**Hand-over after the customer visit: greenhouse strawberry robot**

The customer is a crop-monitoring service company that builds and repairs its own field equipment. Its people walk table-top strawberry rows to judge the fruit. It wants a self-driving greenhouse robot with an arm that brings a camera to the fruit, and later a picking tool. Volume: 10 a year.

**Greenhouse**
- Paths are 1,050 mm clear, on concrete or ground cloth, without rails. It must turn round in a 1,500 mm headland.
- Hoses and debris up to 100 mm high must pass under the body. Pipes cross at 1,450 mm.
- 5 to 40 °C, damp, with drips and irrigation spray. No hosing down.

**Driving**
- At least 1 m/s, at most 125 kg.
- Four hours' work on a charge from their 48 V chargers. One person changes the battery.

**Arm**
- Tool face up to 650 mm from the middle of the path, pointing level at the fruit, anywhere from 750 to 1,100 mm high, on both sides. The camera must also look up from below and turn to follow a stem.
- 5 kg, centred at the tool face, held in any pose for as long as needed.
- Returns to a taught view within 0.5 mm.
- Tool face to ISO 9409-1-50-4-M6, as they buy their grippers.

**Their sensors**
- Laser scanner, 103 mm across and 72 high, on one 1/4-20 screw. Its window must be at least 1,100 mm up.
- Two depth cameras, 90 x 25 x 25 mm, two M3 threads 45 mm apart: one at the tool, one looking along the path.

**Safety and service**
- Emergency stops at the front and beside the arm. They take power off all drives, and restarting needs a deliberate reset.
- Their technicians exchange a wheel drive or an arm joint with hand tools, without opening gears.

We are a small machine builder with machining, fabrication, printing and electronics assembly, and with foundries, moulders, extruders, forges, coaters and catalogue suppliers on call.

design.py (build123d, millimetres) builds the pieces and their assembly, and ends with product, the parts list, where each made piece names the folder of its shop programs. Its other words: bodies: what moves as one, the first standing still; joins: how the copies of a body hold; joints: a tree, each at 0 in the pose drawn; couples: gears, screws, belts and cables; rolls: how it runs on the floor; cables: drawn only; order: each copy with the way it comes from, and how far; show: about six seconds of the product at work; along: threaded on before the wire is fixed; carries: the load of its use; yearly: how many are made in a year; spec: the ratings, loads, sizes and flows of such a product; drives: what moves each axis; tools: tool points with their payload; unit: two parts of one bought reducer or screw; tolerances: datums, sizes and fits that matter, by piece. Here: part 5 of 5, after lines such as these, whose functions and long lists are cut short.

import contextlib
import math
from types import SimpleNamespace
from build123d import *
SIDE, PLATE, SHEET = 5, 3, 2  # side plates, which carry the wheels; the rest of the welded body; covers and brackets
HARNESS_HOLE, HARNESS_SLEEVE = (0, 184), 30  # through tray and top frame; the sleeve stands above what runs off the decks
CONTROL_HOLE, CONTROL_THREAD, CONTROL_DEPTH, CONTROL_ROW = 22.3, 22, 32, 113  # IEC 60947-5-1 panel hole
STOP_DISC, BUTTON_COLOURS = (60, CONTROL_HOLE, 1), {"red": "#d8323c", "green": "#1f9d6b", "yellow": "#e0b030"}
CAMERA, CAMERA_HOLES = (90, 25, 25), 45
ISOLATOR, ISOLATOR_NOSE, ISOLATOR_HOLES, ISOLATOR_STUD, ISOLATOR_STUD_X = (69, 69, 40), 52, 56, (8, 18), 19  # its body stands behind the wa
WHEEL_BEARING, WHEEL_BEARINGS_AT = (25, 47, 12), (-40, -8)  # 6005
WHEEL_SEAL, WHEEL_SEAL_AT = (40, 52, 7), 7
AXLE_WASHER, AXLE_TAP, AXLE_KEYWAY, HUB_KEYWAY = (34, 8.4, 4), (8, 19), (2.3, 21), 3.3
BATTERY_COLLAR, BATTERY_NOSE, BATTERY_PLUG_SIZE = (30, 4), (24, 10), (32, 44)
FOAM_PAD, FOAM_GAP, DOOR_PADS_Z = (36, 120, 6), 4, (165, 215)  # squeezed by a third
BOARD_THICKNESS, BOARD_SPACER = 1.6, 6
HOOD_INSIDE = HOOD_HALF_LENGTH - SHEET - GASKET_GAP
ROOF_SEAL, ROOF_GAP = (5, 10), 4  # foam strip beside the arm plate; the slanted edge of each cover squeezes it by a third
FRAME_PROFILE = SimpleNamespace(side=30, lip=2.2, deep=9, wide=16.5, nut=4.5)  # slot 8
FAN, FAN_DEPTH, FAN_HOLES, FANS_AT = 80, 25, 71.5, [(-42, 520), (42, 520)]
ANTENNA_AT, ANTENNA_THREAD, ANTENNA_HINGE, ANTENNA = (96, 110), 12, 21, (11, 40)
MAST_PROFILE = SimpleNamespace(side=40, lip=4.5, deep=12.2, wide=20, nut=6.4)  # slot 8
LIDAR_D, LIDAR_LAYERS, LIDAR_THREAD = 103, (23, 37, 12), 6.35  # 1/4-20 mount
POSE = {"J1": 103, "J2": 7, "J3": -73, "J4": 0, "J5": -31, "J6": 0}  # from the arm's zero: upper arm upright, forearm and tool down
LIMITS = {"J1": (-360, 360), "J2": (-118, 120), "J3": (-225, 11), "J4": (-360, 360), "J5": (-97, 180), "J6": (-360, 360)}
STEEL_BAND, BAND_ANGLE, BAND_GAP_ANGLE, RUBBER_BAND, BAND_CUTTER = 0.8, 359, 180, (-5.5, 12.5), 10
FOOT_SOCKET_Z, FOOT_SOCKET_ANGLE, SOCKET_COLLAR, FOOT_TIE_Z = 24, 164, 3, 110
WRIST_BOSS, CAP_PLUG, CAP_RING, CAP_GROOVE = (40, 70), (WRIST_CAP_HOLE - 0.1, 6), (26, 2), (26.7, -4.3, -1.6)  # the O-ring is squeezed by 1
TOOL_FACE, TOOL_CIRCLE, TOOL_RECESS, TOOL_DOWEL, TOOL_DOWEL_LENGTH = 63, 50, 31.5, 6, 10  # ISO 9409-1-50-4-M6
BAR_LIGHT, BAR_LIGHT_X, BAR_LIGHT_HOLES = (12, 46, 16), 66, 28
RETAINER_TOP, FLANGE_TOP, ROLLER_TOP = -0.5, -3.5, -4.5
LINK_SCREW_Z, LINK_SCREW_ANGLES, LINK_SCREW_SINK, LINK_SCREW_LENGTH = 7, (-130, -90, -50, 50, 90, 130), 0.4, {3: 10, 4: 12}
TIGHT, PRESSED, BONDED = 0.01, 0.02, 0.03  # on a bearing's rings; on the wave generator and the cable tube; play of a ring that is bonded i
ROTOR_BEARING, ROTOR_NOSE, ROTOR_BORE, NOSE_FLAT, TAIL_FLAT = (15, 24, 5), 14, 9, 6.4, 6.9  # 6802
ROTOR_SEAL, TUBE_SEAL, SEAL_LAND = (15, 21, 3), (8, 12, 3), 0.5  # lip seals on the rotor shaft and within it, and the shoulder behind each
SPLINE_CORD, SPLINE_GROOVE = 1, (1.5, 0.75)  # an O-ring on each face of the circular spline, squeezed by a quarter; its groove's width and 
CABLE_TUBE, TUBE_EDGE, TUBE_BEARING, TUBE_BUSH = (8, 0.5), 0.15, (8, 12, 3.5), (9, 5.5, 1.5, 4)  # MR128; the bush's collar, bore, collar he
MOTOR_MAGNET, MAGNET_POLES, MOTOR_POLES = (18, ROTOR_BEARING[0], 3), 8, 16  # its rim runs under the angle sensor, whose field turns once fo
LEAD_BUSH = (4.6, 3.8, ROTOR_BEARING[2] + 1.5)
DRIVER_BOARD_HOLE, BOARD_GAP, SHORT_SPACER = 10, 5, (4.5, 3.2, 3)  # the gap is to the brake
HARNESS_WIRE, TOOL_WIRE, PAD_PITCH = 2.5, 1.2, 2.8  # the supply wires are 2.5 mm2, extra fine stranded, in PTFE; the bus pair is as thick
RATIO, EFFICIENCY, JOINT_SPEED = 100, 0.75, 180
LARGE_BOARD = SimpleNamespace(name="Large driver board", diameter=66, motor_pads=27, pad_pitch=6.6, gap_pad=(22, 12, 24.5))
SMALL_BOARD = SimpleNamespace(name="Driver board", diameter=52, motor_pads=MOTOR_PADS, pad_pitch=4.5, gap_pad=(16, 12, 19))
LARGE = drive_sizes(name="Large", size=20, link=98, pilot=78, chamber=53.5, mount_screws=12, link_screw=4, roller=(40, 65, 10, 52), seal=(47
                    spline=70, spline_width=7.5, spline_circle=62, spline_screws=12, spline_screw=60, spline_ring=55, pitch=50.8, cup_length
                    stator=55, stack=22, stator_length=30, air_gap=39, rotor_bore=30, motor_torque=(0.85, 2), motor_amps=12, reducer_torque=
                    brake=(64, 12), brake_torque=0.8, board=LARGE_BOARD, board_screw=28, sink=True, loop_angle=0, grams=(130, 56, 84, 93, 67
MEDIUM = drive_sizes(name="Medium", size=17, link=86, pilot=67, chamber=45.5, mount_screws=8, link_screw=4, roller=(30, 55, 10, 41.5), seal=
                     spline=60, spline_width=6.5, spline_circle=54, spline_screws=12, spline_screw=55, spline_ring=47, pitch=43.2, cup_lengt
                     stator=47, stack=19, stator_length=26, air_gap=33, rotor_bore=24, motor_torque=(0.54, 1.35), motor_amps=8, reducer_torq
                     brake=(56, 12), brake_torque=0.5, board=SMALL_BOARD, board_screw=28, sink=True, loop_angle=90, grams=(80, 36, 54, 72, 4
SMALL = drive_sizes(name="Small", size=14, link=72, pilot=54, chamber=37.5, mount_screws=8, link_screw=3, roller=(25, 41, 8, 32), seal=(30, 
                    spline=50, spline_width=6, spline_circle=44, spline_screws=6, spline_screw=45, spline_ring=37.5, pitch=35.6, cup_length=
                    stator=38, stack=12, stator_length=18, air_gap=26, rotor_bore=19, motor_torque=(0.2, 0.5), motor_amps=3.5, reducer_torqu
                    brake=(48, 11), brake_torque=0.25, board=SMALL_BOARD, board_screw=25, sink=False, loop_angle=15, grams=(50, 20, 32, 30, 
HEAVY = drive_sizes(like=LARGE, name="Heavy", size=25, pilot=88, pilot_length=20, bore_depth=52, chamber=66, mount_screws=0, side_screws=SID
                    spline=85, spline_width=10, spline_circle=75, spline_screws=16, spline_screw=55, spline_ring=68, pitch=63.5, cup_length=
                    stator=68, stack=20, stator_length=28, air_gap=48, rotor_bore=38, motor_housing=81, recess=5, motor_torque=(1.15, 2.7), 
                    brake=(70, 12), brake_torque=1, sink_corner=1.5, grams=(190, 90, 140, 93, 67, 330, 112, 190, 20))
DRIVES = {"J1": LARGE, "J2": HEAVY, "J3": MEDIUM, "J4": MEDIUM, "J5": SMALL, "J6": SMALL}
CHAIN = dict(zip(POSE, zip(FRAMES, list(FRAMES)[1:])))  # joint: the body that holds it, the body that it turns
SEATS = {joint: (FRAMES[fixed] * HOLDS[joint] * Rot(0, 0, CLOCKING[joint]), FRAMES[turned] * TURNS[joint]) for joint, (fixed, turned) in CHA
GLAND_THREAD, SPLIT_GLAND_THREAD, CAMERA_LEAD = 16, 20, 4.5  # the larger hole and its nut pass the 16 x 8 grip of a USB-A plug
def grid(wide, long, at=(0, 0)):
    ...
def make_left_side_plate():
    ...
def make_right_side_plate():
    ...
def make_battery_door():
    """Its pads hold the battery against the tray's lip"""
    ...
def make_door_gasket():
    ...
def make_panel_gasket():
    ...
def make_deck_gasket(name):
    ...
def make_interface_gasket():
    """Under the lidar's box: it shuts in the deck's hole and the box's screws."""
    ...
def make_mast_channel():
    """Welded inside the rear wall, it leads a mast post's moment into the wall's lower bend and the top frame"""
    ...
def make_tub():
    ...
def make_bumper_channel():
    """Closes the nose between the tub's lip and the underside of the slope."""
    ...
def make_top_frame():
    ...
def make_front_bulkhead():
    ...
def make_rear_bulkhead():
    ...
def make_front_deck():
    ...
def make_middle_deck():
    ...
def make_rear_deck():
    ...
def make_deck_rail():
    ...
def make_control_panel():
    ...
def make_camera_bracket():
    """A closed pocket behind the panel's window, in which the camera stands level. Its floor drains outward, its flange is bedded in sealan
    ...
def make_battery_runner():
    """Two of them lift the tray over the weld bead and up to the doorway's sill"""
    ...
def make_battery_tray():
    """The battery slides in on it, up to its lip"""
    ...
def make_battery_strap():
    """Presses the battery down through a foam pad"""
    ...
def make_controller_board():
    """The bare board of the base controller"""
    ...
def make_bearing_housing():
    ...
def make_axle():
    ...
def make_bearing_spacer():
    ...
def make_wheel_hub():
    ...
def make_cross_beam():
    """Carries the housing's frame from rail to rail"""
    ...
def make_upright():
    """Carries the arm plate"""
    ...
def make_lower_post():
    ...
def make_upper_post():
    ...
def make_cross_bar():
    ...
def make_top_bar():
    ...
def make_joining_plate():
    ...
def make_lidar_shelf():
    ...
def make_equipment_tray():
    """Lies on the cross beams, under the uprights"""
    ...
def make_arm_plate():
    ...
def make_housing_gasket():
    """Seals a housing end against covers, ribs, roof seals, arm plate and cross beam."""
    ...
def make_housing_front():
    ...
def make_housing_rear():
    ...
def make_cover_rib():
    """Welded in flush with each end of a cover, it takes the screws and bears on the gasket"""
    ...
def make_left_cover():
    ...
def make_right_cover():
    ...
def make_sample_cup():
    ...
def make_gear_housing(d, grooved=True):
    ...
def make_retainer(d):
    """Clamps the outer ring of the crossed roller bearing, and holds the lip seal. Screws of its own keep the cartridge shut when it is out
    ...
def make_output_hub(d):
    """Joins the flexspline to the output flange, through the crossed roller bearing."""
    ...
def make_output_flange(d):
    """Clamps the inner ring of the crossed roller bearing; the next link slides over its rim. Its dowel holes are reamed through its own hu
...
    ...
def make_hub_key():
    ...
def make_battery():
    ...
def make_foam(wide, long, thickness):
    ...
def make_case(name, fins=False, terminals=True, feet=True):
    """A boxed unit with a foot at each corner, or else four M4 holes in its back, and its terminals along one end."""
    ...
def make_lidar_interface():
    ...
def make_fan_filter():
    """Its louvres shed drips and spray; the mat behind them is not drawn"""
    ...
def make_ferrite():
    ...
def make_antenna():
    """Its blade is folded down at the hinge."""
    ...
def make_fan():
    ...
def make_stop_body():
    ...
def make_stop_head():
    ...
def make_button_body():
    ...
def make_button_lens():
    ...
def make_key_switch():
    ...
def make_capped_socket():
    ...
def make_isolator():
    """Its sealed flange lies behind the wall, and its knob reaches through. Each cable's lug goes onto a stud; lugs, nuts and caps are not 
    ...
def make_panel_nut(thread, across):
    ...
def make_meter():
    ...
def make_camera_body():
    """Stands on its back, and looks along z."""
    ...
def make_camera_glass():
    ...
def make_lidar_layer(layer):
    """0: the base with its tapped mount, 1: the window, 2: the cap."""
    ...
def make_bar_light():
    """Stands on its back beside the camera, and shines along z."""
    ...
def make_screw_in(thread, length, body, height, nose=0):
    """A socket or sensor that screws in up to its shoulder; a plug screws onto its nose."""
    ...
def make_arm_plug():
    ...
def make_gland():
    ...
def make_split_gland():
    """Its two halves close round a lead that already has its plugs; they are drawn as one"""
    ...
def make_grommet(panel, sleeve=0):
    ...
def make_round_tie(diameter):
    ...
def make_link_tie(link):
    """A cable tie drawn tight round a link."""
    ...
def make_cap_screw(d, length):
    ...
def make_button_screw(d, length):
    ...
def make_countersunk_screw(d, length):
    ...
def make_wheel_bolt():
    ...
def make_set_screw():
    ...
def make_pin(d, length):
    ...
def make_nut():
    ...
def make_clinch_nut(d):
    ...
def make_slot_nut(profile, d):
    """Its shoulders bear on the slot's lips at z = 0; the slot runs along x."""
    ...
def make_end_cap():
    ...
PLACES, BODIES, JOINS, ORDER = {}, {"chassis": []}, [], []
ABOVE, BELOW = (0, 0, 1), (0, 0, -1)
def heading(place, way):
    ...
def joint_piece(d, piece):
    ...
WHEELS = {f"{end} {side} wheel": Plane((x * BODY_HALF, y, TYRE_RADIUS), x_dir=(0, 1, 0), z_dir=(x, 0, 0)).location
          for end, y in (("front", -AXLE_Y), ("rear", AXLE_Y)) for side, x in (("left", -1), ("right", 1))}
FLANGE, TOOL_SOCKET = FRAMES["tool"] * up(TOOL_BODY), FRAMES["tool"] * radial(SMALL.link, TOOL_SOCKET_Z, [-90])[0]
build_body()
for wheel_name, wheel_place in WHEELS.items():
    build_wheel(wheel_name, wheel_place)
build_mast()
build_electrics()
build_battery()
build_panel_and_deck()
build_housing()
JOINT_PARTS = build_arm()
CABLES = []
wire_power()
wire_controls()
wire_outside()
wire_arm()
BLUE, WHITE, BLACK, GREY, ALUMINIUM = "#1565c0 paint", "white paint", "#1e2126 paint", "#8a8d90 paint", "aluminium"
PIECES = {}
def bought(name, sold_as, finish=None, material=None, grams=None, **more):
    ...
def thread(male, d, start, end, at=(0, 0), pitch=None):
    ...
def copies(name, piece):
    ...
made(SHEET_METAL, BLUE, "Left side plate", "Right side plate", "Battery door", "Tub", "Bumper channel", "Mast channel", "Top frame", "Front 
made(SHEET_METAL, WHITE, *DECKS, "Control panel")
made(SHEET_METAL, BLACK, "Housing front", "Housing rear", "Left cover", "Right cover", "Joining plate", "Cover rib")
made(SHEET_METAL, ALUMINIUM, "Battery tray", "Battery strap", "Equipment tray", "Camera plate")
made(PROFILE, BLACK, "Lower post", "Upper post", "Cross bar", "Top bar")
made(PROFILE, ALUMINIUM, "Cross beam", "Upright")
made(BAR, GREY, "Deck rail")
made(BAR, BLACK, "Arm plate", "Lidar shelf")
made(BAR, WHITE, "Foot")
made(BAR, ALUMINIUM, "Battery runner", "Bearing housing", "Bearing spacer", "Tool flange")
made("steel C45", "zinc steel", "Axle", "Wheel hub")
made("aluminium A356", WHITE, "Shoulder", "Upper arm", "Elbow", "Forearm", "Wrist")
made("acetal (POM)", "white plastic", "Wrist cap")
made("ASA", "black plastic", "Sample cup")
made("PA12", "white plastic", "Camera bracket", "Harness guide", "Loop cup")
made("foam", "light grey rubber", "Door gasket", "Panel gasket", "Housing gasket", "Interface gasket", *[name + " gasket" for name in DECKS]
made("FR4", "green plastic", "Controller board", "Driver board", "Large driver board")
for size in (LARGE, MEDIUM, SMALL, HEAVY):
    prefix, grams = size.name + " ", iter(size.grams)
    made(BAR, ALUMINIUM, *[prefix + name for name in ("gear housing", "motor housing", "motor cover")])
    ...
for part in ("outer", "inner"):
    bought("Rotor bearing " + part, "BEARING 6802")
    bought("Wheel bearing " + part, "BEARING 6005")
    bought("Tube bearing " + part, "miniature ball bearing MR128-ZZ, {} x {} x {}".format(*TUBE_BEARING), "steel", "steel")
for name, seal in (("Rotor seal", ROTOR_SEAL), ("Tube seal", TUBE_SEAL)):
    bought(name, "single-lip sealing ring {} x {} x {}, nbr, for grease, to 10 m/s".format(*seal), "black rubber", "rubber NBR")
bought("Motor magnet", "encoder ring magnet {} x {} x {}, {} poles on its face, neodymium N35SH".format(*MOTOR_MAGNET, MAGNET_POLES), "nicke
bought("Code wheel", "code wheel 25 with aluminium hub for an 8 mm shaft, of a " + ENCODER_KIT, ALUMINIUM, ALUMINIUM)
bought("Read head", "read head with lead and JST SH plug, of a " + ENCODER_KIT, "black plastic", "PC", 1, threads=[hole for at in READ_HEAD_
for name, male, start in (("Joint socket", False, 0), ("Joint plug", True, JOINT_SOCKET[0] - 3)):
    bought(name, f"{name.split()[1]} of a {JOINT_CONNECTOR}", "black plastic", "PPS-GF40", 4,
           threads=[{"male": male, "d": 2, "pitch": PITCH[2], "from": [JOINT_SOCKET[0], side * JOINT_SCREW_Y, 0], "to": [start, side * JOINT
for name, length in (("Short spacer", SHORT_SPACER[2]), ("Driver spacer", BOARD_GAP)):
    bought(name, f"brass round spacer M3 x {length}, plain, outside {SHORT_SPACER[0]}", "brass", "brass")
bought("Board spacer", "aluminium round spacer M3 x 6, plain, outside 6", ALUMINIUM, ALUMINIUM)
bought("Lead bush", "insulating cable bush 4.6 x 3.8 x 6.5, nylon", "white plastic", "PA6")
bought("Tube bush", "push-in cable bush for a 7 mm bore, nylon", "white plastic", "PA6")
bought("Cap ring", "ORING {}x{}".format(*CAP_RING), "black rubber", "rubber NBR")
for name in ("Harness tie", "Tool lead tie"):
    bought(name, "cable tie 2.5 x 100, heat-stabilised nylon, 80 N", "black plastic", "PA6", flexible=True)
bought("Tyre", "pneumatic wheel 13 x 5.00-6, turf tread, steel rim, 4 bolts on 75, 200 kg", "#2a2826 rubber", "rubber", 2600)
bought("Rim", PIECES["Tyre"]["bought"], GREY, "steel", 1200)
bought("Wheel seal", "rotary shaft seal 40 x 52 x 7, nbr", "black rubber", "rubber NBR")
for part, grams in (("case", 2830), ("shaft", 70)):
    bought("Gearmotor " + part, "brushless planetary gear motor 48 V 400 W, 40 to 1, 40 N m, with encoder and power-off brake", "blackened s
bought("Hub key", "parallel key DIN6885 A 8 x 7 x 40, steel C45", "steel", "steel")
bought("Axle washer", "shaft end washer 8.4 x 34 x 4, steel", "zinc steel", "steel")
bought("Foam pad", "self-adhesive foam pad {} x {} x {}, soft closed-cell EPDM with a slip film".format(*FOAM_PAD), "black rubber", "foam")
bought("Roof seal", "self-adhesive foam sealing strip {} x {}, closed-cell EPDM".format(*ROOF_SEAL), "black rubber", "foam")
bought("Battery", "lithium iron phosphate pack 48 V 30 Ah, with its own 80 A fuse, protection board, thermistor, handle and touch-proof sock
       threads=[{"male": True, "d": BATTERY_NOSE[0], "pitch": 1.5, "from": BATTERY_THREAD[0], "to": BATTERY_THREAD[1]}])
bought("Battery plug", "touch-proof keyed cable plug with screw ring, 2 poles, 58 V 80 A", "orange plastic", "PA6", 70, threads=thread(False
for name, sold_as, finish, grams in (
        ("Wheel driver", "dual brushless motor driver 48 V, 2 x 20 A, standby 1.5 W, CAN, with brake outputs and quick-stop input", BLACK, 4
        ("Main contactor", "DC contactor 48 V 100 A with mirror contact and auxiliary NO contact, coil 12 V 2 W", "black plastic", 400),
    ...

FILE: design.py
bought("Fan", "case fan 80 x 80 x 25, 12 V 2 W, with finger guard and M4 inserts", "black plastic", "PBT-GF30", 85, threads=[hole for at in grid(FAN_HOLES, FAN_HOLES) for hole in thread(False, 4, 0, FAN_DEPTH, at)])
bought("Fan filter", "louvred filter cover with mat, IP54, for an 80 mm fan", "black plastic", "ABS", 20)
bought("Antenna", "hinged stub antenna 2.4 and 5 GHz, sealed M12 screw-in base, with coaxial lead", "black plastic", "PC", 20, threads=thread(True, ANTENNA_THREAD, 0, -10, pitch=1))
bought("Ferrite", "clip-on ferrite sleeve 20 x 30 for a 5 mm cable", "black plastic", "PA6", 25)

BARREL = thread(True, CONTROL_THREAD, 0, -14, pitch=1.5)
bought("Stop body", "one-piece emergency stop button 22 mm, 40 mm head, 2 NC, 24 V 3 A", "#e8d020 plastic", "PA6", 45, threads=BARREL)
bought("Stop head", PIECES["Stop body"]["bought"], "#d8323c plastic", "PA6", 15)
bought("Stop disc", "emergency stop legend disc 60 mm, plain", "#e8e040 plastic", "ABS")
for colour, finish in BUTTON_COLOURS.items():
    bought(f"{colour.title()} button body", f"industrial push button 22 mm, momentary, flush, 1 NO, lit 12 V, {colour}", "chrome", "zinc", 40, threads=BARREL)
    bought(f"{colour.title()} button lens", PIECES[f"{colour.title()} button body"]["bought"], finish + " plastic", "PC", 3)
bought("Key switch", "sealed key switch 22 mm, 1 NO, 24 V 3 A", "black plastic", "PA6", 60, threads=BARREL)
bought("Service socket", "panel USB socket 22 mm with screw cap", "black plastic", "PA6", 25, threads=BARREL)
bought("Charge socket", "panel charging socket 22 mm, 2 poles and a pilot contact, 58 V 15 A, with screw cap", "black plastic", "PA6", 30, threads=BARREL)
bought("Isolator", "battery isolator switch 69 x 69, sealed, for the back of a panel, two M8 studs with caps, 60 V 150 A", "red plastic", "PA6", 280,
       threads=[hole for at in grid(ISOLATOR_HOLES, ISOLATOR_HOLES) for hole in thread(False, 4, 0, -9, at)])
bought("Control nut", "panel nut M22x1.5, hexagon 27, 5 thick, nylon", "black plastic", "PA6", threads=thread(False, CONTROL_THREAD, 0, 5, pitch=1.5))
bought("Battery meter", "snap-in charge meter, 0 to 12 V, 62 x 34", "#8d96a3 plastic", "ABS", 25)
bought("Camera body", "stereo depth camera 90 x 25 x 25, USB 3, 5 V 3 W", "#55585c paint", ALUMINIUM, 66, threads=[hole for x in (-1, 1) for hole in thread(False, 3, 0, 5, (x * CAMERA_HOLES / 2, 0))])
bought("Camera glass", PIECES["Camera body"]["bought"], "#101216 plastic", "glass", 6)
for part, finish, grams in (("base", ALUMINIUM, 430), ("window", "#0f2a4a plastic", 300), ("cap", ALUMINIUM, 100)):
    bought("Lidar " + part, "16-beam lidar 103 x 72, 12 V 8 W", finish, ALUMINIUM, grams, threads=part == "base" and thread(False, LIDAR_THREAD, 0, 9, pitch=1.27))
bought("Lidar screw", "socket cap screw 1/4-20 UNC x 3/8", "stainless steel", "steel", threads=thread(True, LIDAR_THREAD, 0, -9.5, pitch=1.27))
bought("Bar light", "LED bar light 46 x 12 x 16, 24 V 4 W, with two M3 threads in its back", ALUMINIUM, ALUMINIUM, 25, threads=[hole for side in (-1, 1) for hole in thread(False, 3, 0, 5, (0, side * BAR_LIGHT_HOLES / 2))])
bought("Range sensor", "optical range sensor M12, 24 V 1 W, CANopen", ALUMINIUM, ALUMINIUM, 25, threads=thread(True, 12, 0, -10, pitch=1))
bought("Arm socket", "circular panel connector M16, keyed, crimp contacts 2 x 25 A and 4 signal", "nickel", "brass", 18, threads=thread(True, GLAND_THREAD, 0, -6, pitch=1.5) + thread(True, GLAND_THREAD, SOCKET_COLLAR, SOCKET_COLLAR + 8, pitch=1))
bought("Arm plug", "circular cable plug M16, 2 x 25 A and 4 signal pins", "black plastic", "PA6", 30, threads=thread(False, GLAND_THREAD, 0, 8, pitch=1))
bought("Tool socket", "panel socket M8, keyed, 8 crimp contacts, 24 V 1.5 A", "black plastic", "PA6", 5, threads=thread(True, 8, 0, -8, pitch=1))
bought("Gland", f"GLAND M{GLAND_THREAD}", "black plastic")
bought("Gland nut", "gland nut M16x1.5, hexagon 22, 5 thick, nylon", "black plastic", "PA6", threads=thread(False, GLAND_THREAD, 0, 5, pitch=1.5))
bought("Split gland", f"split cable gland M{SPLIT_GLAND_THREAD}x1.5 for a ready-made lead, with a slit reducing insert for cables of 4 to 5 mm, nylon, IP54", "black plastic", "PA6", 12, threads=thread(True, SPLIT_GLAND_THREAD, 0, -8, pitch=1.5))
bought("Split gland nut", "gland nut M20x1.5, hexagon 26, 5 thick, nylon", "black plastic", "PA6", threads=thread(False, SPLIT_GLAND_THREAD, 0, 5, pitch=1.5))
for name, panel in (("Body grommet", PLATE), ("Tray grommet", SHEET)):
    bought(name, f"open rubber grommet 30 x 24, groove {panel}", "black rubber", "rubber")
bought("Sleeve grommet", f"rubber sleeve grommet 30 x 24, groove {PLATE}, sleeve {HARNESS_SLEEVE} long", "black rubber", "rubber")
for name in ("Foot", "Band", "Shoulder", "Upper arm", "Forearm"):
    bought(name + " tie", f"cable tie 4.8 x 370, nylon, 220 N, round the {name.lower()}", "black plastic", "PA6", flexible=True)
for name, size in (("Hub pin", LARGE), ("Small hub pin", SMALL), ("Heavy hub pin", HEAVY)):
    bought(name, "hardened dowel pin {} m6 x {}, to ISO 8734".format(*size.hub_pin), "steel", "steel")
bought("End cap", "end cap for profile 40 x 40, with pegs", "black plastic", "PA6")
for name, profile, d in (("Mast slot nut", MAST_PROFILE, 6), ("Frame slot nut", FRAME_PROFILE, 4)):
    bought(name, f"T-slot nut for profile {profile.side}, slot 8, M{d}, steel", "zinc steel", "steel", threads=thread(False, d, 1.2, -profile.nut))
for name, sold_as in (("Wheel bolt", "ISO4017 M8x12"), ("Tool dowel", "ISO2338 6x10")):
    bought(name, sold_as)
# Every screw goes in with medium threadlocker. Those that carry a joint's torque are of class 12.9, the rest of A2.
JOINT_SCREWS = {"Countersunk screw M3x12", "Set screw M3x4"}
bought("Cartridge screw", f"ISO10642 M{HEAVY.link_screw}x{LINK_SCREW_LENGTH[HEAVY.link_screw]}", WHITE, "steel")  # class 12.9, with its head painted, as no band covers it
for size in (LARGE, MEDIUM, SMALL, HEAVY):
    JOINT_SCREWS |= {"Cap screw M{}x{}".format(*size.boss_screw), f"Cap screw M3x{size.spline_screw}", "Cap screw M{}x{}".format(*size.hub_screw), f"Countersunk screw M{size.link_screw}x{LINK_SCREW_LENGTH[size.link_screw]}"}
for kind, standard in (("Cap screw", "ISO4762"), ("Button screw", "ISO7380"), ("Countersunk screw", "ISO10642"), ("Set screw", "ISO4026"), ("Clinch nut", "CLINCH"), ("Stud", "STUD"), ("Nut", "ISO4032")):
    for name in (name for name in PLACES if name.startswith(kind + " M")):
        bought(name, name.replace(kind, standard), "blackened steel" if name in JOINT_SCREWS else "stainless steel")


if __name__ == "__main__":
    assembly = Compound(children=[
        *copies("Left side plate", make_left_side_plate()),  # Left side plate
        *copies("Right side plate", make_right_side_plate()),  # Right side plate
        *copies("Battery door", make_battery_door()),  # Battery door
        *copies("Tub", make_tub()),  # Tub
        *copies("Bumper channel", make_bumper_channel()),  # Bumper channel
        *copies("Mast channel", make_mast_channel()),  # Mast channel
        *copies("Top frame", make_top_frame()),  # Top frame
        *copies("Front bulkhead", make_front_bulkhead()),  # Front bulkhead
        *copies("Rear bulkhead", make_rear_bulkhead()),  # Rear bulkhead
        *copies("Front deck", make_front_deck()),  # Front deck
        *copies("Middle deck", make_middle_deck()),  # Middle deck
        *copies("Rear deck", make_rear_deck()),  # Rear deck
        *copies("Deck rail", make_deck_rail()),  # Deck rail
        *copies("Control panel", make_control_panel()),  # Control panel
        *copies("Camera bracket", make_camera_bracket()),  # Camera bracket
        *copies("Door gasket", make_door_gasket()),  # Door gasket
        *copies("Panel gasket", make_panel_gasket()),  # Panel gasket
        *copies("Front deck gasket", make_deck_gasket("Front deck")),  # Front deck gasket
        *copies("Middle deck gasket", make_deck_gasket("Middle deck")),  # Middle deck gasket
        *copies("Rear deck gasket", make_deck_gasket("Rear deck")),  # Rear deck gasket
        *copies("Battery runner", make_battery_runner()),  # Battery runner
        *copies("Battery tray", make_battery_tray()),  # Battery tray
        *copies("Battery strap", make_battery_strap()),  # Battery strap
        *copies("Controller board", make_controller_board()),  # Controller board
        *copies("Bearing housing", make_bearing_housing()),  # Bearing housing
        *copies("Axle", make_axle()),  # Axle
        *copies("Bearing spacer", make_bearing_spacer()),  # Bearing spacer
        *copies("Wheel hub", make_wheel_hub()),  # Wheel hub
        *copies("Cross beam", make_cross_beam()),  # Cross beam
        *copies("Upright", make_upright()),  # Upright
        *copies("Equipment tray", make_equipment_tray()),  # Equipment tray
        *copies("Arm plate", make_arm_plate()),  # Arm plate
        *copies("Housing front", make_housing_front()),  # Housing front
        *copies("Housing rear", make_housing_rear()),  # Housing rear
        *copies("Left cover", make_left_cover()),  # Left cover
        *copies("Right cover", make_right_cover()),  # Right cover
        *copies("Cover rib", make_cover_rib()),  # Cover rib
        *copies("Housing gasket", make_housing_gasket()),  # Housing gasket
        *copies("Interface gasket", make_interface_gasket()),  # Interface gasket
        *copies("Sample cup", make_sample_cup()),  # Sample cup
        *copies("Lower post", make_lower_post()),  # Lower post
        *copies("Upper post", make_upper_post()),  # Upper post
        *copies("Cross bar", make_cross_bar()),  # Cross bar
        *copies("Top bar", make_top_bar()),  # Top bar
        *copies("Joining plate", make_joining_plate()),  # Joining plate
        *copies("Lidar shelf", make_lidar_shelf()),  # Lidar shelf
        *copies("Foot", make_foot()),  # Foot
        *copies("Shoulder", make_shoulder()),  # Shoulder
        *copies("Upper arm", make_upper_arm()),  # Upper arm
        *copies("Elbow", make_elbow()),  # Elbow
        *copies("Forearm", make_forearm()),  # Forearm
        *copies("Wrist", make_wrist()),  # Wrist
        *copies("Wrist cap", make_wrist_cap()),  # Wrist cap
        *copies("Tool flange", make_tool_flange()),  # Tool flange
        *copies("Camera plate", make_camera_plate()),  # Camera plate
        *copies("Driver board", make_driver_board(SMALL_BOARD)),  # Driver board
        *copies("Large driver board", make_driver_board(LARGE_BOARD)),  # Large driver board
        *copies("Large heat sink", make_heat_sink(LARGE)),  # Large heat sink
        *copies("Medium heat sink", make_heat_sink(MEDIUM)),  # Medium heat sink
        *copies("Harness guide", make_harness_guide()),  # Harness guide
        *copies("Loop cup", make_loop_cup()),  # Loop cup
        *copies("Large gear housing", make_gear_housing(LARGE)),  # Large gear housing
        *copies("Large retainer", make_retainer(LARGE)),  # Large retainer
        *copies("Large output hub", make_output_hub(LARGE)),  # Large output hub
        *copies("Large output flange", make_output_flange(LARGE)),  # Large output flange
        *copies("Large motor housing", make_motor_housing(LARGE)),  # Large motor housing
        *copies("Large motor cover", make_motor_cover(LARGE)),  # Large motor cover
        *copies("Large rotor shaft", make_rotor_shaft(LARGE)),  # Large rotor shaft
        *copies("Large cable tube", make_cable_tube(LARGE)),  # Large cable tube
        *copies("Large circular spline", make_circular_spline(LARGE)),  # Large circular spline
        *copies("Large flexspline", make_flexspline(LARGE)),  # Large flexspline
        *copies("Large wave generator", make_wave_generator(LARGE)),  # Large wave generator
        *copies("Large stator", make_stator(LARGE)),  # Large stator
        *copies("Large rotor", make_rotor(LARGE)),  # Large rotor
        *copies("Large brake body", make_brake_body(LARGE)),  # Large brake body

        *copies("Large brake disc", make_brake_disc(LARGE)),  # Large brake disc
        *copies("Large rubber band", make_rubber_band(LARGE)),  # Large rubber band
        *copies("Large steel band", make_steel_band("J1")),  # Large steel band
        *copies("Large roller outer", make_roller_ring(LARGE, outer=True)),  # Large roller outer
        *copies("Large roller inner", make_roller_ring(LARGE, outer=False)),  # Large roller inner
        *copies("Large seal", make_lip_seal(*LARGE.seal, RETAINER_TOP - ROLLER_TOP)),  # Large seal
        *copies("Heavy heat sink", make_heat_sink(HEAVY)),  # Heavy heat sink
        *copies("Heavy gear housing", make_gear_housing(HEAVY)),  # Heavy gear housing
        *copies("Heavy retainer", make_retainer(HEAVY)),  # Heavy retainer
        *copies("Heavy output hub", make_output_hub(HEAVY)),  # Heavy output hub
        *copies("Heavy motor housing", make_motor_housing(HEAVY)),  # Heavy motor housing
        *copies("Heavy motor cover", make_motor_cover(HEAVY)),  # Heavy motor cover
        *copies("Heavy rotor shaft", make_rotor_shaft(HEAVY)),  # Heavy rotor shaft
        *copies("Heavy circular spline", make_circular_spline(HEAVY)),  # Heavy circular spline
        *copies("Heavy flexspline", make_flexspline(HEAVY)),  # Heavy flexspline
        *copies("Heavy wave generator", make_wave_generator(HEAVY)),  # Heavy wave generator
        *copies("Heavy stator", make_stator(HEAVY)),  # Heavy stator
        *copies("Heavy rotor", make_rotor(HEAVY)),  # Heavy rotor
        *copies("Heavy brake body", make_brake_body(HEAVY)),  # Heavy brake body
        *copies("Heavy brake disc", make_brake_disc(HEAVY)),  # Heavy brake disc
        *copies("Heavy spline ring", make_o_ring(HEAVY.spline_ring, SPLINE_CORD)),  # Heavy spline ring
        *copies("Heavy hub pin", make_pin(HEAVY.hub_pin[0] + TIGHT, HEAVY.hub_pin[1])),  # Heavy hub pin
        *copies("Cartridge screw", make_countersunk_screw(HEAVY.link_screw, LINK_SCREW_LENGTH[HEAVY.link_screw])),  # Cartridge screw
        *copies("Medium gear housing", make_gear_housing(MEDIUM)),  # Medium gear housing
        *copies("Medium retainer", make_retainer(MEDIUM)),  # Medium retainer
        *copies("Medium output hub", make_output_hub(MEDIUM)),  # Medium output hub
        *copies("Medium output flange", make_output_flange(MEDIUM)),  # Medium output flange
        *copies("Medium motor housing", make_motor_housing(MEDIUM)),  # Medium motor housing
        *copies("Medium motor cover", make_motor_cover(MEDIUM)),  # Medium motor cover
        *copies("Medium rotor shaft", make_rotor_shaft(MEDIUM)),  # Medium rotor shaft
        *copies("Medium cable tube", make_cable_tube(MEDIUM)),  # Medium cable tube
        *copies("Medium circular spline", make_circular_spline(MEDIUM)),  # Medium circular spline
        *copies("Medium flexspline", make_flexspline(MEDIUM)),  # Medium flexspline
        *copies("Medium wave generator", make_wave_generator(MEDIUM)),  # Medium wave generator
        *copies("Medium stator", make_stator(MEDIUM)),  # Medium stator
        *copies("Medium rotor", make_rotor(MEDIUM)),  # Medium rotor
        *copies("Medium brake body", make_brake_body(MEDIUM)),  # Medium brake body
        *copies("Medium brake disc", make_brake_disc(MEDIUM)),  # Medium brake disc
        *copies("Medium rubber band", make_rubber_band(MEDIUM)),  # Medium rubber band
        *copies("Medium steel band", make_steel_band("J4")),  # Medium steel band
        *copies("Medium roller outer", make_roller_ring(MEDIUM, outer=True)),  # Medium roller outer
        *copies("Medium roller inner", make_roller_ring(MEDIUM, outer=False)),  # Medium roller inner
        *copies("Medium seal", make_lip_seal(*MEDIUM.seal, RETAINER_TOP - ROLLER_TOP)),  # Medium seal
        *copies("Small gear housing", make_gear_housing(SMALL)),  # Small gear housing
        *copies("Small retainer", make_retainer(SMALL)),  # Small retainer
        *copies("Small output hub", make_output_hub(SMALL)),  # Small output hub
        *copies("Small output flange", make_output_flange(SMALL)),  # Small output flange
        *copies("Small motor housing", make_motor_housing(SMALL)),  # Small motor housing
        *copies("Small motor cover", make_motor_cover(SMALL)),  # Small motor cover
        *copies("Small rotor shaft", make_rotor_shaft(SMALL)),  # Small rotor shaft
        *copies("Small cable tube", make_cable_tube(SMALL)),  # Small cable tube
        *copies("Small circular spline", make_circular_spline(SMALL)),  # Small circular spline
        *copies("Small flexspline", make_flexspline(SMALL)),  # Small flexspline
        *copies("Small wave generator", make_wave_generator(SMALL)),  # Small wave generator
        *copies("Small stator", make_stator(SMALL)),  # Small stator
        *copies("Small rotor", make_rotor(SMALL)),  # Small rotor
        *copies("Small brake body", make_brake_body(SMALL)),  # Small brake body
        *copies("Small brake disc", make_brake_disc(SMALL)),  # Small brake disc
        *copies("Small rubber band", make_rubber_band(SMALL)),  # Small rubber band
        *copies("Small steel band", make_steel_band("J6")),  # Small steel band
        *copies("Small roller outer", make_roller_ring(SMALL, outer=True)),  # Small roller outer
        *copies("Small roller inner", make_roller_ring(SMALL, outer=False)),  # Small roller inner
        *copies("Small seal", make_lip_seal(*SMALL.seal, RETAINER_TOP - ROLLER_TOP)),  # Small seal
        *copies("Rotor bearing outer", make_ball_ring(ROTOR_BEARING, outer=True)),  # Rotor bearing outer
        *copies("Rotor bearing inner", make_ball_ring(ROTOR_BEARING, outer=False)),  # Rotor bearing inner
        *copies("Motor magnet", make_ring(*MOTOR_MAGNET)),  # Motor magnet
        *copies("Code wheel", make_code_wheel()),  # Code wheel
        *copies("Joint socket", make_joint_socket()),  # Joint socket
        *copies("Joint plug", make_joint_plug()),  # Joint plug
        *copies("Read head", make_read_head()),  # Read head
        *copies("Tube bearing outer", make_ball_ring(TUBE_BEARING, outer=True)),  # Tube bearing outer
        *copies("Tube bearing inner", make_ball_ring(TUBE_BEARING, outer=False)),  # Tube bearing inner
        *copies("Rotor seal", make_lip_seal(*ROTOR_SEAL)),  # Rotor seal
        *copies("Tube seal", make_lip_seal(*TUBE_SEAL)),  # Tube seal
        *copies("Large spline ring", make_o_ring(LARGE.spline_ring, SPLINE_CORD)),  # Large spline ring
        *copies("Medium spline ring", make_o_ring(MEDIUM.spline_ring, SPLINE_CORD)),  # Medium spline ring
        *copies("Small spline ring", make_o_ring(SMALL.spline_ring, SPLINE_CORD)),  # Small spline ring
        *copies("Large gap pad", make_gap_pad(LARGE_BOARD)),  # Large gap pad
        *copies("Medium gap pad", make_gap_pad(SMALL_BOARD)),  # Medium gap pad
        *copies("Short spacer", make_ring(*SHORT_SPACER)),  # Short spacer
        *copies("Driver spacer", make_ring(*SHORT_SPACER[:2], BOARD_GAP)),  # Driver spacer
        *copies("Board spacer", make_ring(6, 3.2, BOARD_SPACER)),  # Board spacer
        *copies("Lead bush", make_ring(LEAD_BUSH[0] - BONDED, *LEAD_BUSH[1:])),  # Lead bush
        *copies("Tube bush", make_tube_bush()),  # Tube bush
        *copies("Cap ring", make_o_ring(*CAP_RING)),  # Cap ring
        *copies("Harness tie", make_harness_tie(HARNESS_WIRE)),  # Harness tie
        *copies("Tool lead tie", make_harness_tie(TOOL_WIRE)),  # Tool lead tie
        *copies("Hub pin", make_pin(LARGE.hub_pin[0] + TIGHT, LARGE.hub_pin[1])),  # Hub pin
        *copies("Small hub pin", make_pin(SMALL.hub_pin[0] + TIGHT, SMALL.hub_pin[1])),  # Small hub pin
        *copies("Tyre", make_tyre()),  # Tyre
        *copies("Rim", make_rim()),  # Rim
        *copies("Wheel bearing outer", make_ball_ring(WHEEL_BEARING, outer=True)),  # Wheel bearing outer
        *copies("Wheel bearing inner", make_ball_ring(WHEEL_BEARING, outer=False)),  # Wheel bearing inner
        *copies("Wheel seal", make_lip_seal(*WHEEL_SEAL)),  # Wheel seal
        *copies("Gearmotor case", make_gearmotor_case()),  # Gearmotor case
        *copies("Gearmotor shaft", make_gearmotor_shaft()),  # Gearmotor shaft
        *copies("Hub key", make_hub_key()),  # Hub key
        *copies("Axle washer", make_ring(*AXLE_WASHER)),  # Axle washer
        *copies("Wheel bolt", make_wheel_bolt()),  # Wheel bolt
        *copies("Battery", make_battery()),  # Battery
        *copies("Battery plug", make_cable_plug(*BATTERY_PLUG_SIZE, *BATTERY_NOSE)),  # Battery plug
        *copies("Foam pad", make_foam(*FOAM_PAD)),  # Foam pad
        *copies("Roof seal", make_foam(ROOF_SEAL[1], 2 * HOOD_INSIDE, ROOF_SEAL[0])),  # Roof seal
        *copies("Wheel driver", make_case("Wheel driver", fins=True)),  # Wheel driver
        *copies("Main contactor", make_case("Main contactor", feet=False)),  # Main contactor
        *copies("Precharge unit", make_case("Precharge unit", fins=True, feet=False)),  # Precharge unit
        *copies("Fuse block", make_case("Fuse block")),  # Fuse block
        *copies("Branch fuses", make_case("Branch fuses")),  # Branch fuses
        *copies("Safety relay", make_case("Safety relay")),  # Safety relay
        *copies("Arm controller", make_case("Arm controller", fins=True)),  # Arm controller
        *copies("Computer", make_case("Computer", fins=True)),  # Computer
        *copies("Arm converter", make_case("Arm converter", fins=True)),  # Arm converter
        *copies("Logic converter", make_case("Logic converter", fins=True)),  # Logic converter
        *copies("Router", make_case("Router")),  # Router
        *copies("Lidar interface", make_lidar_interface()),  # Lidar interface
        *copies("Fan", make_fan()),  # Fan
        *copies("Fan filter", make_fan_filter()),  # Fan filter
        *copies("Antenna", make_antenna()),  # Antenna
        *copies("Ferrite", make_ferrite()),  # Ferrite
        *copies("Stop body", make_stop_body()),  # Stop body
        *copies("Stop head", make_stop_head()),  # Stop head
        *copies("Stop disc", make_ring(*STOP_DISC)),  # Stop disc
        *copies("Red button body", make_button_body()),  # Red button body
        *copies("Red button lens", make_button_lens()),  # Red button lens
        *copies("Green button body", make_button_body()),  # Green button body
        *copies("Green button lens", make_button_lens()),  # Green button lens
        *copies("Yellow button body", make_button_body()),  # Yellow button body
        *copies("Yellow button lens", make_button_lens()),  # Yellow button lens
        *copies("Key switch", make_key_switch()),  # Key switch
        *copies("Service socket", make_capped_socket()),  # Service socket
        *copies("Charge socket", make_capped_socket()),  # Charge socket
        *copies("Isolator", make_isolator()),  # Isolator
        *copies("Control nut", make_panel_nut(CONTROL_THREAD, 27)),  # Control nut
        *copies("Battery meter", make_meter()),  # Battery meter
        *copies("Camera body", make_camera_body()),  # Camera body
        *copies("Camera glass", make_camera_glass()),  # Camera glass
        *copies("Lidar base", make_lidar_layer(0)),  # Lidar base
        *copies("Lidar window", make_lidar_layer(1)),  # Lidar window
        *copies("Lidar cap", make_lidar_layer(2)),  # Lidar cap
        *copies("Bar light", make_bar_light()),  # Bar light
        *copies("Range sensor", make_screw_in(12, 10, 17, 24)),  # Range sensor
        *copies("Arm socket", make_screw_in(GLAND_THREAD, 6, 20, SOCKET_COLLAR, nose=8)),  # Arm socket
        *copies("Arm plug", make_arm_plug()),  # Arm plug
        *copies("Tool socket", make_screw_in(8, 8, 12, 1.5)),  # Tool socket
        *copies("Gland", make_gland()),  # Gland
        *copies("Gland nut", make_panel_nut(GLAND_THREAD, 22)),  # Gland nut
        *copies("Split gland", make_split_gland()),  # Split gland
        *copies("Split gland nut", make_panel_nut(SPLIT_GLAND_THREAD, 26)),  # Split gland nut
        *copies("Body grommet", make_grommet(PLATE)),  # Body grommet
        *copies("Tray grommet", make_grommet(SHEET)),  # Tray grommet
        *copies("Sleeve grommet", make_grommet(PLATE, HARNESS_SLEEVE)),  # Sleeve grommet
        *copies("Foot tie", make_round_tie(LARGE.link)),  # Foot tie
        *copies("Band tie", make_round_tie(band_bore("J4") + 2 * STEEL_BAND)),  # Band tie
        *copies("Shoulder tie", make_link_tie("shoulder")),  # Shoulder tie
        *copies("Upper arm tie", make_link_tie("upper arm")),  # Upper arm tie
        *copies("Forearm tie", make_link_tie("forearm")),  # Forearm tie
        *copies("End cap", make_end_cap()),  # End cap
        *copies("Mast slot nut", make_slot_nut(MAST_PROFILE, 6)),  # Mast slot nut
        *copies("Frame slot nut", make_slot_nut(FRAME_PROFILE, 4)),  # Frame slot nut
        *copies("Clinch nut M3", make_clinch_nut(3)),  # Clinch nut M3
        *copies("Clinch nut M4", make_clinch_nut(4)),  # Clinch nut M4
        *copies("Clinch nut M6", make_clinch_nut(6)),  # Clinch nut M6
        *copies("Stud M3x10", make_pin(3, 10)),  # Stud M3x10
        *copies("Nut M3", make_nut()),  # Nut M3
        *copies("Tool dowel", make_pin(TOOL_DOWEL, TOOL_DOWEL_LENGTH)),  # Tool dowel
        *copies("Set screw M3x4", make_set_screw()),  # Set screw M3x4
        *copies("Lidar screw", make_cap_screw(LIDAR_THREAD, 9.5)),  # Lidar screw
        *copies("Button screw M3x8", make_button_screw(3, 8)),  # Button screw M3x8
        *copies("Button screw M4x8", make_button_screw(4, 8)),  # Button screw M4x8
        *copies("Button screw M4x12", make_button_screw(4, 12)),  # Button screw M4x12
        *copies("Button screw M4x16", make_button_screw(4, 16)),  # Button screw M4x16
        *copies("Button screw M6x14", make_button_screw(6, 14)),  # Button screw M6x14
        *copies("Button screw M6x16", make_button_screw(6, 16)),  # Button screw M6x16
        *copies("Button screw M6x25", make_button_screw(6, 25)),  # Button screw M6x25
        *copies("Cap screw M2x4", make_cap_screw(2, 4)),  # Cap screw M2x4
        *copies("Cap screw M2x5", make_cap_screw(2, 5)),  # Cap screw M2x5
        *copies("Cap screw M3x8", make_cap_screw(3, 8)),  # Cap screw M3x8
        *copies("Cap screw M3x10", make_cap_screw(3, 10)),  # Cap screw M3x10
        *copies("Cap screw M3x14", make_cap_screw(3, 14)),  # Cap screw M3x14
        *copies("Cap screw M3x16", make_cap_screw(3, 16)),  # Cap screw M3x16
        *copies("Cap screw M3x25", make_cap_screw(3, 25)),  # Cap screw M3x25
        *copies("Cap screw M3x28", make_cap_screw(3, 28)),  # Cap screw M3x28
        *copies("Cap screw M3x45", make_cap_screw(3, 45)),  # Cap screw M3x45
        *copies("Cap screw M3x55", make_cap_screw(3, 55)),  # Cap screw M3x55
        *copies("Cap screw M3x60", make_cap_screw(3, 60)),  # Cap screw M3x60
        *copies("Cap screw M4x10", make_cap_screw(4, 10)),  # Cap screw M4x10
        *copies("Cap screw M4x18", make_cap_screw(4, 18)),  # Cap screw M4x18
        *copies("Cap screw M5x12", make_cap_screw(5, 12)),  # Cap screw M5x12
        *copies("Cap screw M5x16", make_cap_screw(5, 16)),  # Cap screw M5x16
        *copies("Cap screw M5x22", make_cap_screw(5, 22)),  # Cap screw M5x22
        *copies("Cap screw M6x35", make_cap_screw(6, 35)),  # Cap screw M6x35
        *copies("Cap screw M6x40", make_cap_screw(6, 40)),  # Cap screw M6x40
        *copies("Cap screw M8x20", make_cap_screw(8, 20)),  # Cap screw M8x20
        *copies("Cap screw M8x40", make_cap_screw(8, 40)),  # Cap screw M8x40
        *copies("Cap screw M8x45", make_cap_screw(8, 45)),  # Cap screw M8x45
        *copies("Countersunk screw M3x8", make_countersunk_screw(3, 8)),  # Countersunk screw M3x8
        *copies("Countersunk screw M3x10", make_countersunk_screw(3, 10)),  # Countersunk screw M3x10
        *copies("Countersunk screw M3x12", make_countersunk_screw(3, 12)),  # Countersunk screw M3x12
        *copies("Countersunk screw M4x12", make_countersunk_screw(4, 12)),  # Countersunk screw M4x12
        *copies("Countersunk screw M6x20", make_countersunk_screw(6, 20)),  # Countersunk screw M6x20
    ])

AXES = {joint: {"on": CHAIN[joint][0], "at": list(held.position), "axis": heading(held, ABOVE)} for joint, (held, _) in SEATS.items()}

product = {
    "name": "Greenhouse strawberry robot",
    "yearly": 10,
    "pieces": PIECES,

    "bodies": BODIES,
    "joins": JOINS,
    "tolerances": {"together": [[joint_piece(size, "output hub"), joint_piece(size, "output flange")] for size in (LARGE, MEDIUM, SMALL, HEAVY)]},  # their dowel holes are reamed in one pass
    "joints": [
        *[{"name": wheel, "type": "hinge", "on": "chassis", "moves": wheel, "at": list(place.position), "axis": [1, 0, 0]} for wheel, place in WHEELS.items()],
        # The arm's own ranges. The camera's lead has slack for all of J1; while it is tied on, the controller keeps J4 and J6 to half a turn each way
        # Each driver stores its count of turns as the brake closes, and a braked joint can't slip a turn; after a change of board the count is set by hand.
        *[{"name": joint, "type": "hinge", "moves": turned, **AXES[joint], "range": [limit - POSE[joint] for limit in LIMITS[joint]]} for joint, (_, turned) in CHAIN.items()],
        *[{"name": joint + " rotor", "type": "hinge", "moves": joint + " rotor", **AXES[joint]} for joint in CHAIN],
    ],
    "couples": [{"follows": joint + " rotor", "drive": joint, "ratio": -RATIO, "between": [parts.cam, parts.cup], "unit": True} for joint, parts in JOINT_PARTS.items()],
    "drives": [
        *[{"joint": wheel, "by": [f"Gearmotor case-{k}", f"Gearmotor shaft-{k}"], "rated": 40, "peak": 64, "speed": 450, "brake": True} for k, wheel in enumerate(WHEELS, 1)],
        *[{"joint": joint, "by": [parts.stator, parts.rotor], "rated": DRIVES[joint].rated, "peak": DRIVES[joint].peak, "speed": JOINT_SPEED, "brake": True} for joint, parts in JOINT_PARTS.items()],
    ],
    "tools": [{"on": "Tool flange-1", "at": list(FLANGE.position), "payload_kg": 5}],
    "carries": [{"on": ["Tool flange-1"], "newtons": 50}],
    "rolls": {"along": [0, -1, 0], "wheels": [[wheel, f"Tyre-{k}"] for k, wheel in enumerate(WHEELS, 1)]},
    # 48 V, 80 A: battery with its own fuse, battery plug, main fuse, isolator, two main contactors in series, branch fuses; from these one two-core 8 mm cable to each wheel driver (30 A) and one to the arm converter (20 A).
    # The minus goes from the plug over the bars of both fuse blocks. The precharge unit bridges the second contactor, and lets it close once the drives' capacitors are charged.
    # The arm converter stays off until that contactor's auxiliary contact enables it, by a two-core lead, and the wheel drivers keep their brakes shut till then: with 3.5 W of standby the bus rises to 96% and passes the 90%.
    # Between isolator and contactors a 4 mm2 lead feeds the 15 A fuse of the charge socket (2 x 2.5 mm2) and the 10 A fuse of the logic converter. A plug in the charge socket opens the safety relay's loop.
    # 24 V, 20 A: arm converter, arm controller, arm plug, and the harness (2.5 mm2; 25 A at the arm plug, 40 A at the joint plugs) from driver board to driver board, which ends through a 1 A resettable fuse at the tool socket.
    # The arm controller shares its 20 A among the joints, by slowing a move that would ask for more, and its 25 A fuse guards the harness.
    # 12 V, 10 A: logic converter; one cable each to computer, router, both fans and the base controller, which feeds relay, lamps and meter.
    # Wheel motors with their encoders and brakes: a channel and a brake output of their bay's wheel driver, by one 8 mm cable each; the drivers hang on the CAN bus.
    # Joint motors: the three bridges of the joint's own board, by three leads. Brakes: its brake switch, by two leads; once a brake has lifted, it is held at half its voltage, and 1.3 W.
    # The bridges switch at 40 kHz. A thermistor beside them and one in the winding, by two leads, make the driver lower its current from 85 degrees on the board or 110 in the stator, and then stop.
    # The motor's sensor, on the board, closes the position loop. The output's read head, by its own lead and plug, tells at power-up which of the motor's 400 quarter turns it is in, and then watches the gear.
    # Stop buttons: one cable each to the safety relay. Its instant contacts, by one lead each, make arm controller and wheel drivers ramp down and close their brakes; 0.5 s later it drops both contactors.
    # If the supply fails, the friction brakes stop the joints from full speed. The yellow button resets the relay by a lead of its own, and only if the mirror contacts show both contactors open.
    # Key switch, red and green button: inputs of the base controller. Both cameras and the service socket: the computer's USB ports, 5 V.
    # Lidar: its lead to the interface box, which the router feeds over Ethernet. Antenna: a coaxial lead to the router. Bar light and range sensor: the tool socket.
    "cables": CABLES,
    "order": ORDER,
    "show": [
        {"move": {"J2": -35, "J3": 30, "J5": -20, "roll": 400}, "seconds": 1.1},
        {"move": {"J1": 155, "J2": 15, "J3": -35, "J5": 60}, "seconds": 1.4},
        {"move": {"J2": 30, "J3": -40, "J4": 60, "J5": -60, "J6": -90}, "seconds": 1.1},
        {"move": {"J2": 10, "J3": -60, "J4": -45, "J5": 90, "J6": 45}, "seconds": 1.4},
        {"move": {"J1": 0, "J2": 0, "J3": 0, "J4": 0, "J5": 0, "J6": 0}, "seconds": 1.4},
    ],
    "spec": {"grams": 100000, "volts": 48, "size": [None, None, 1295]},
}
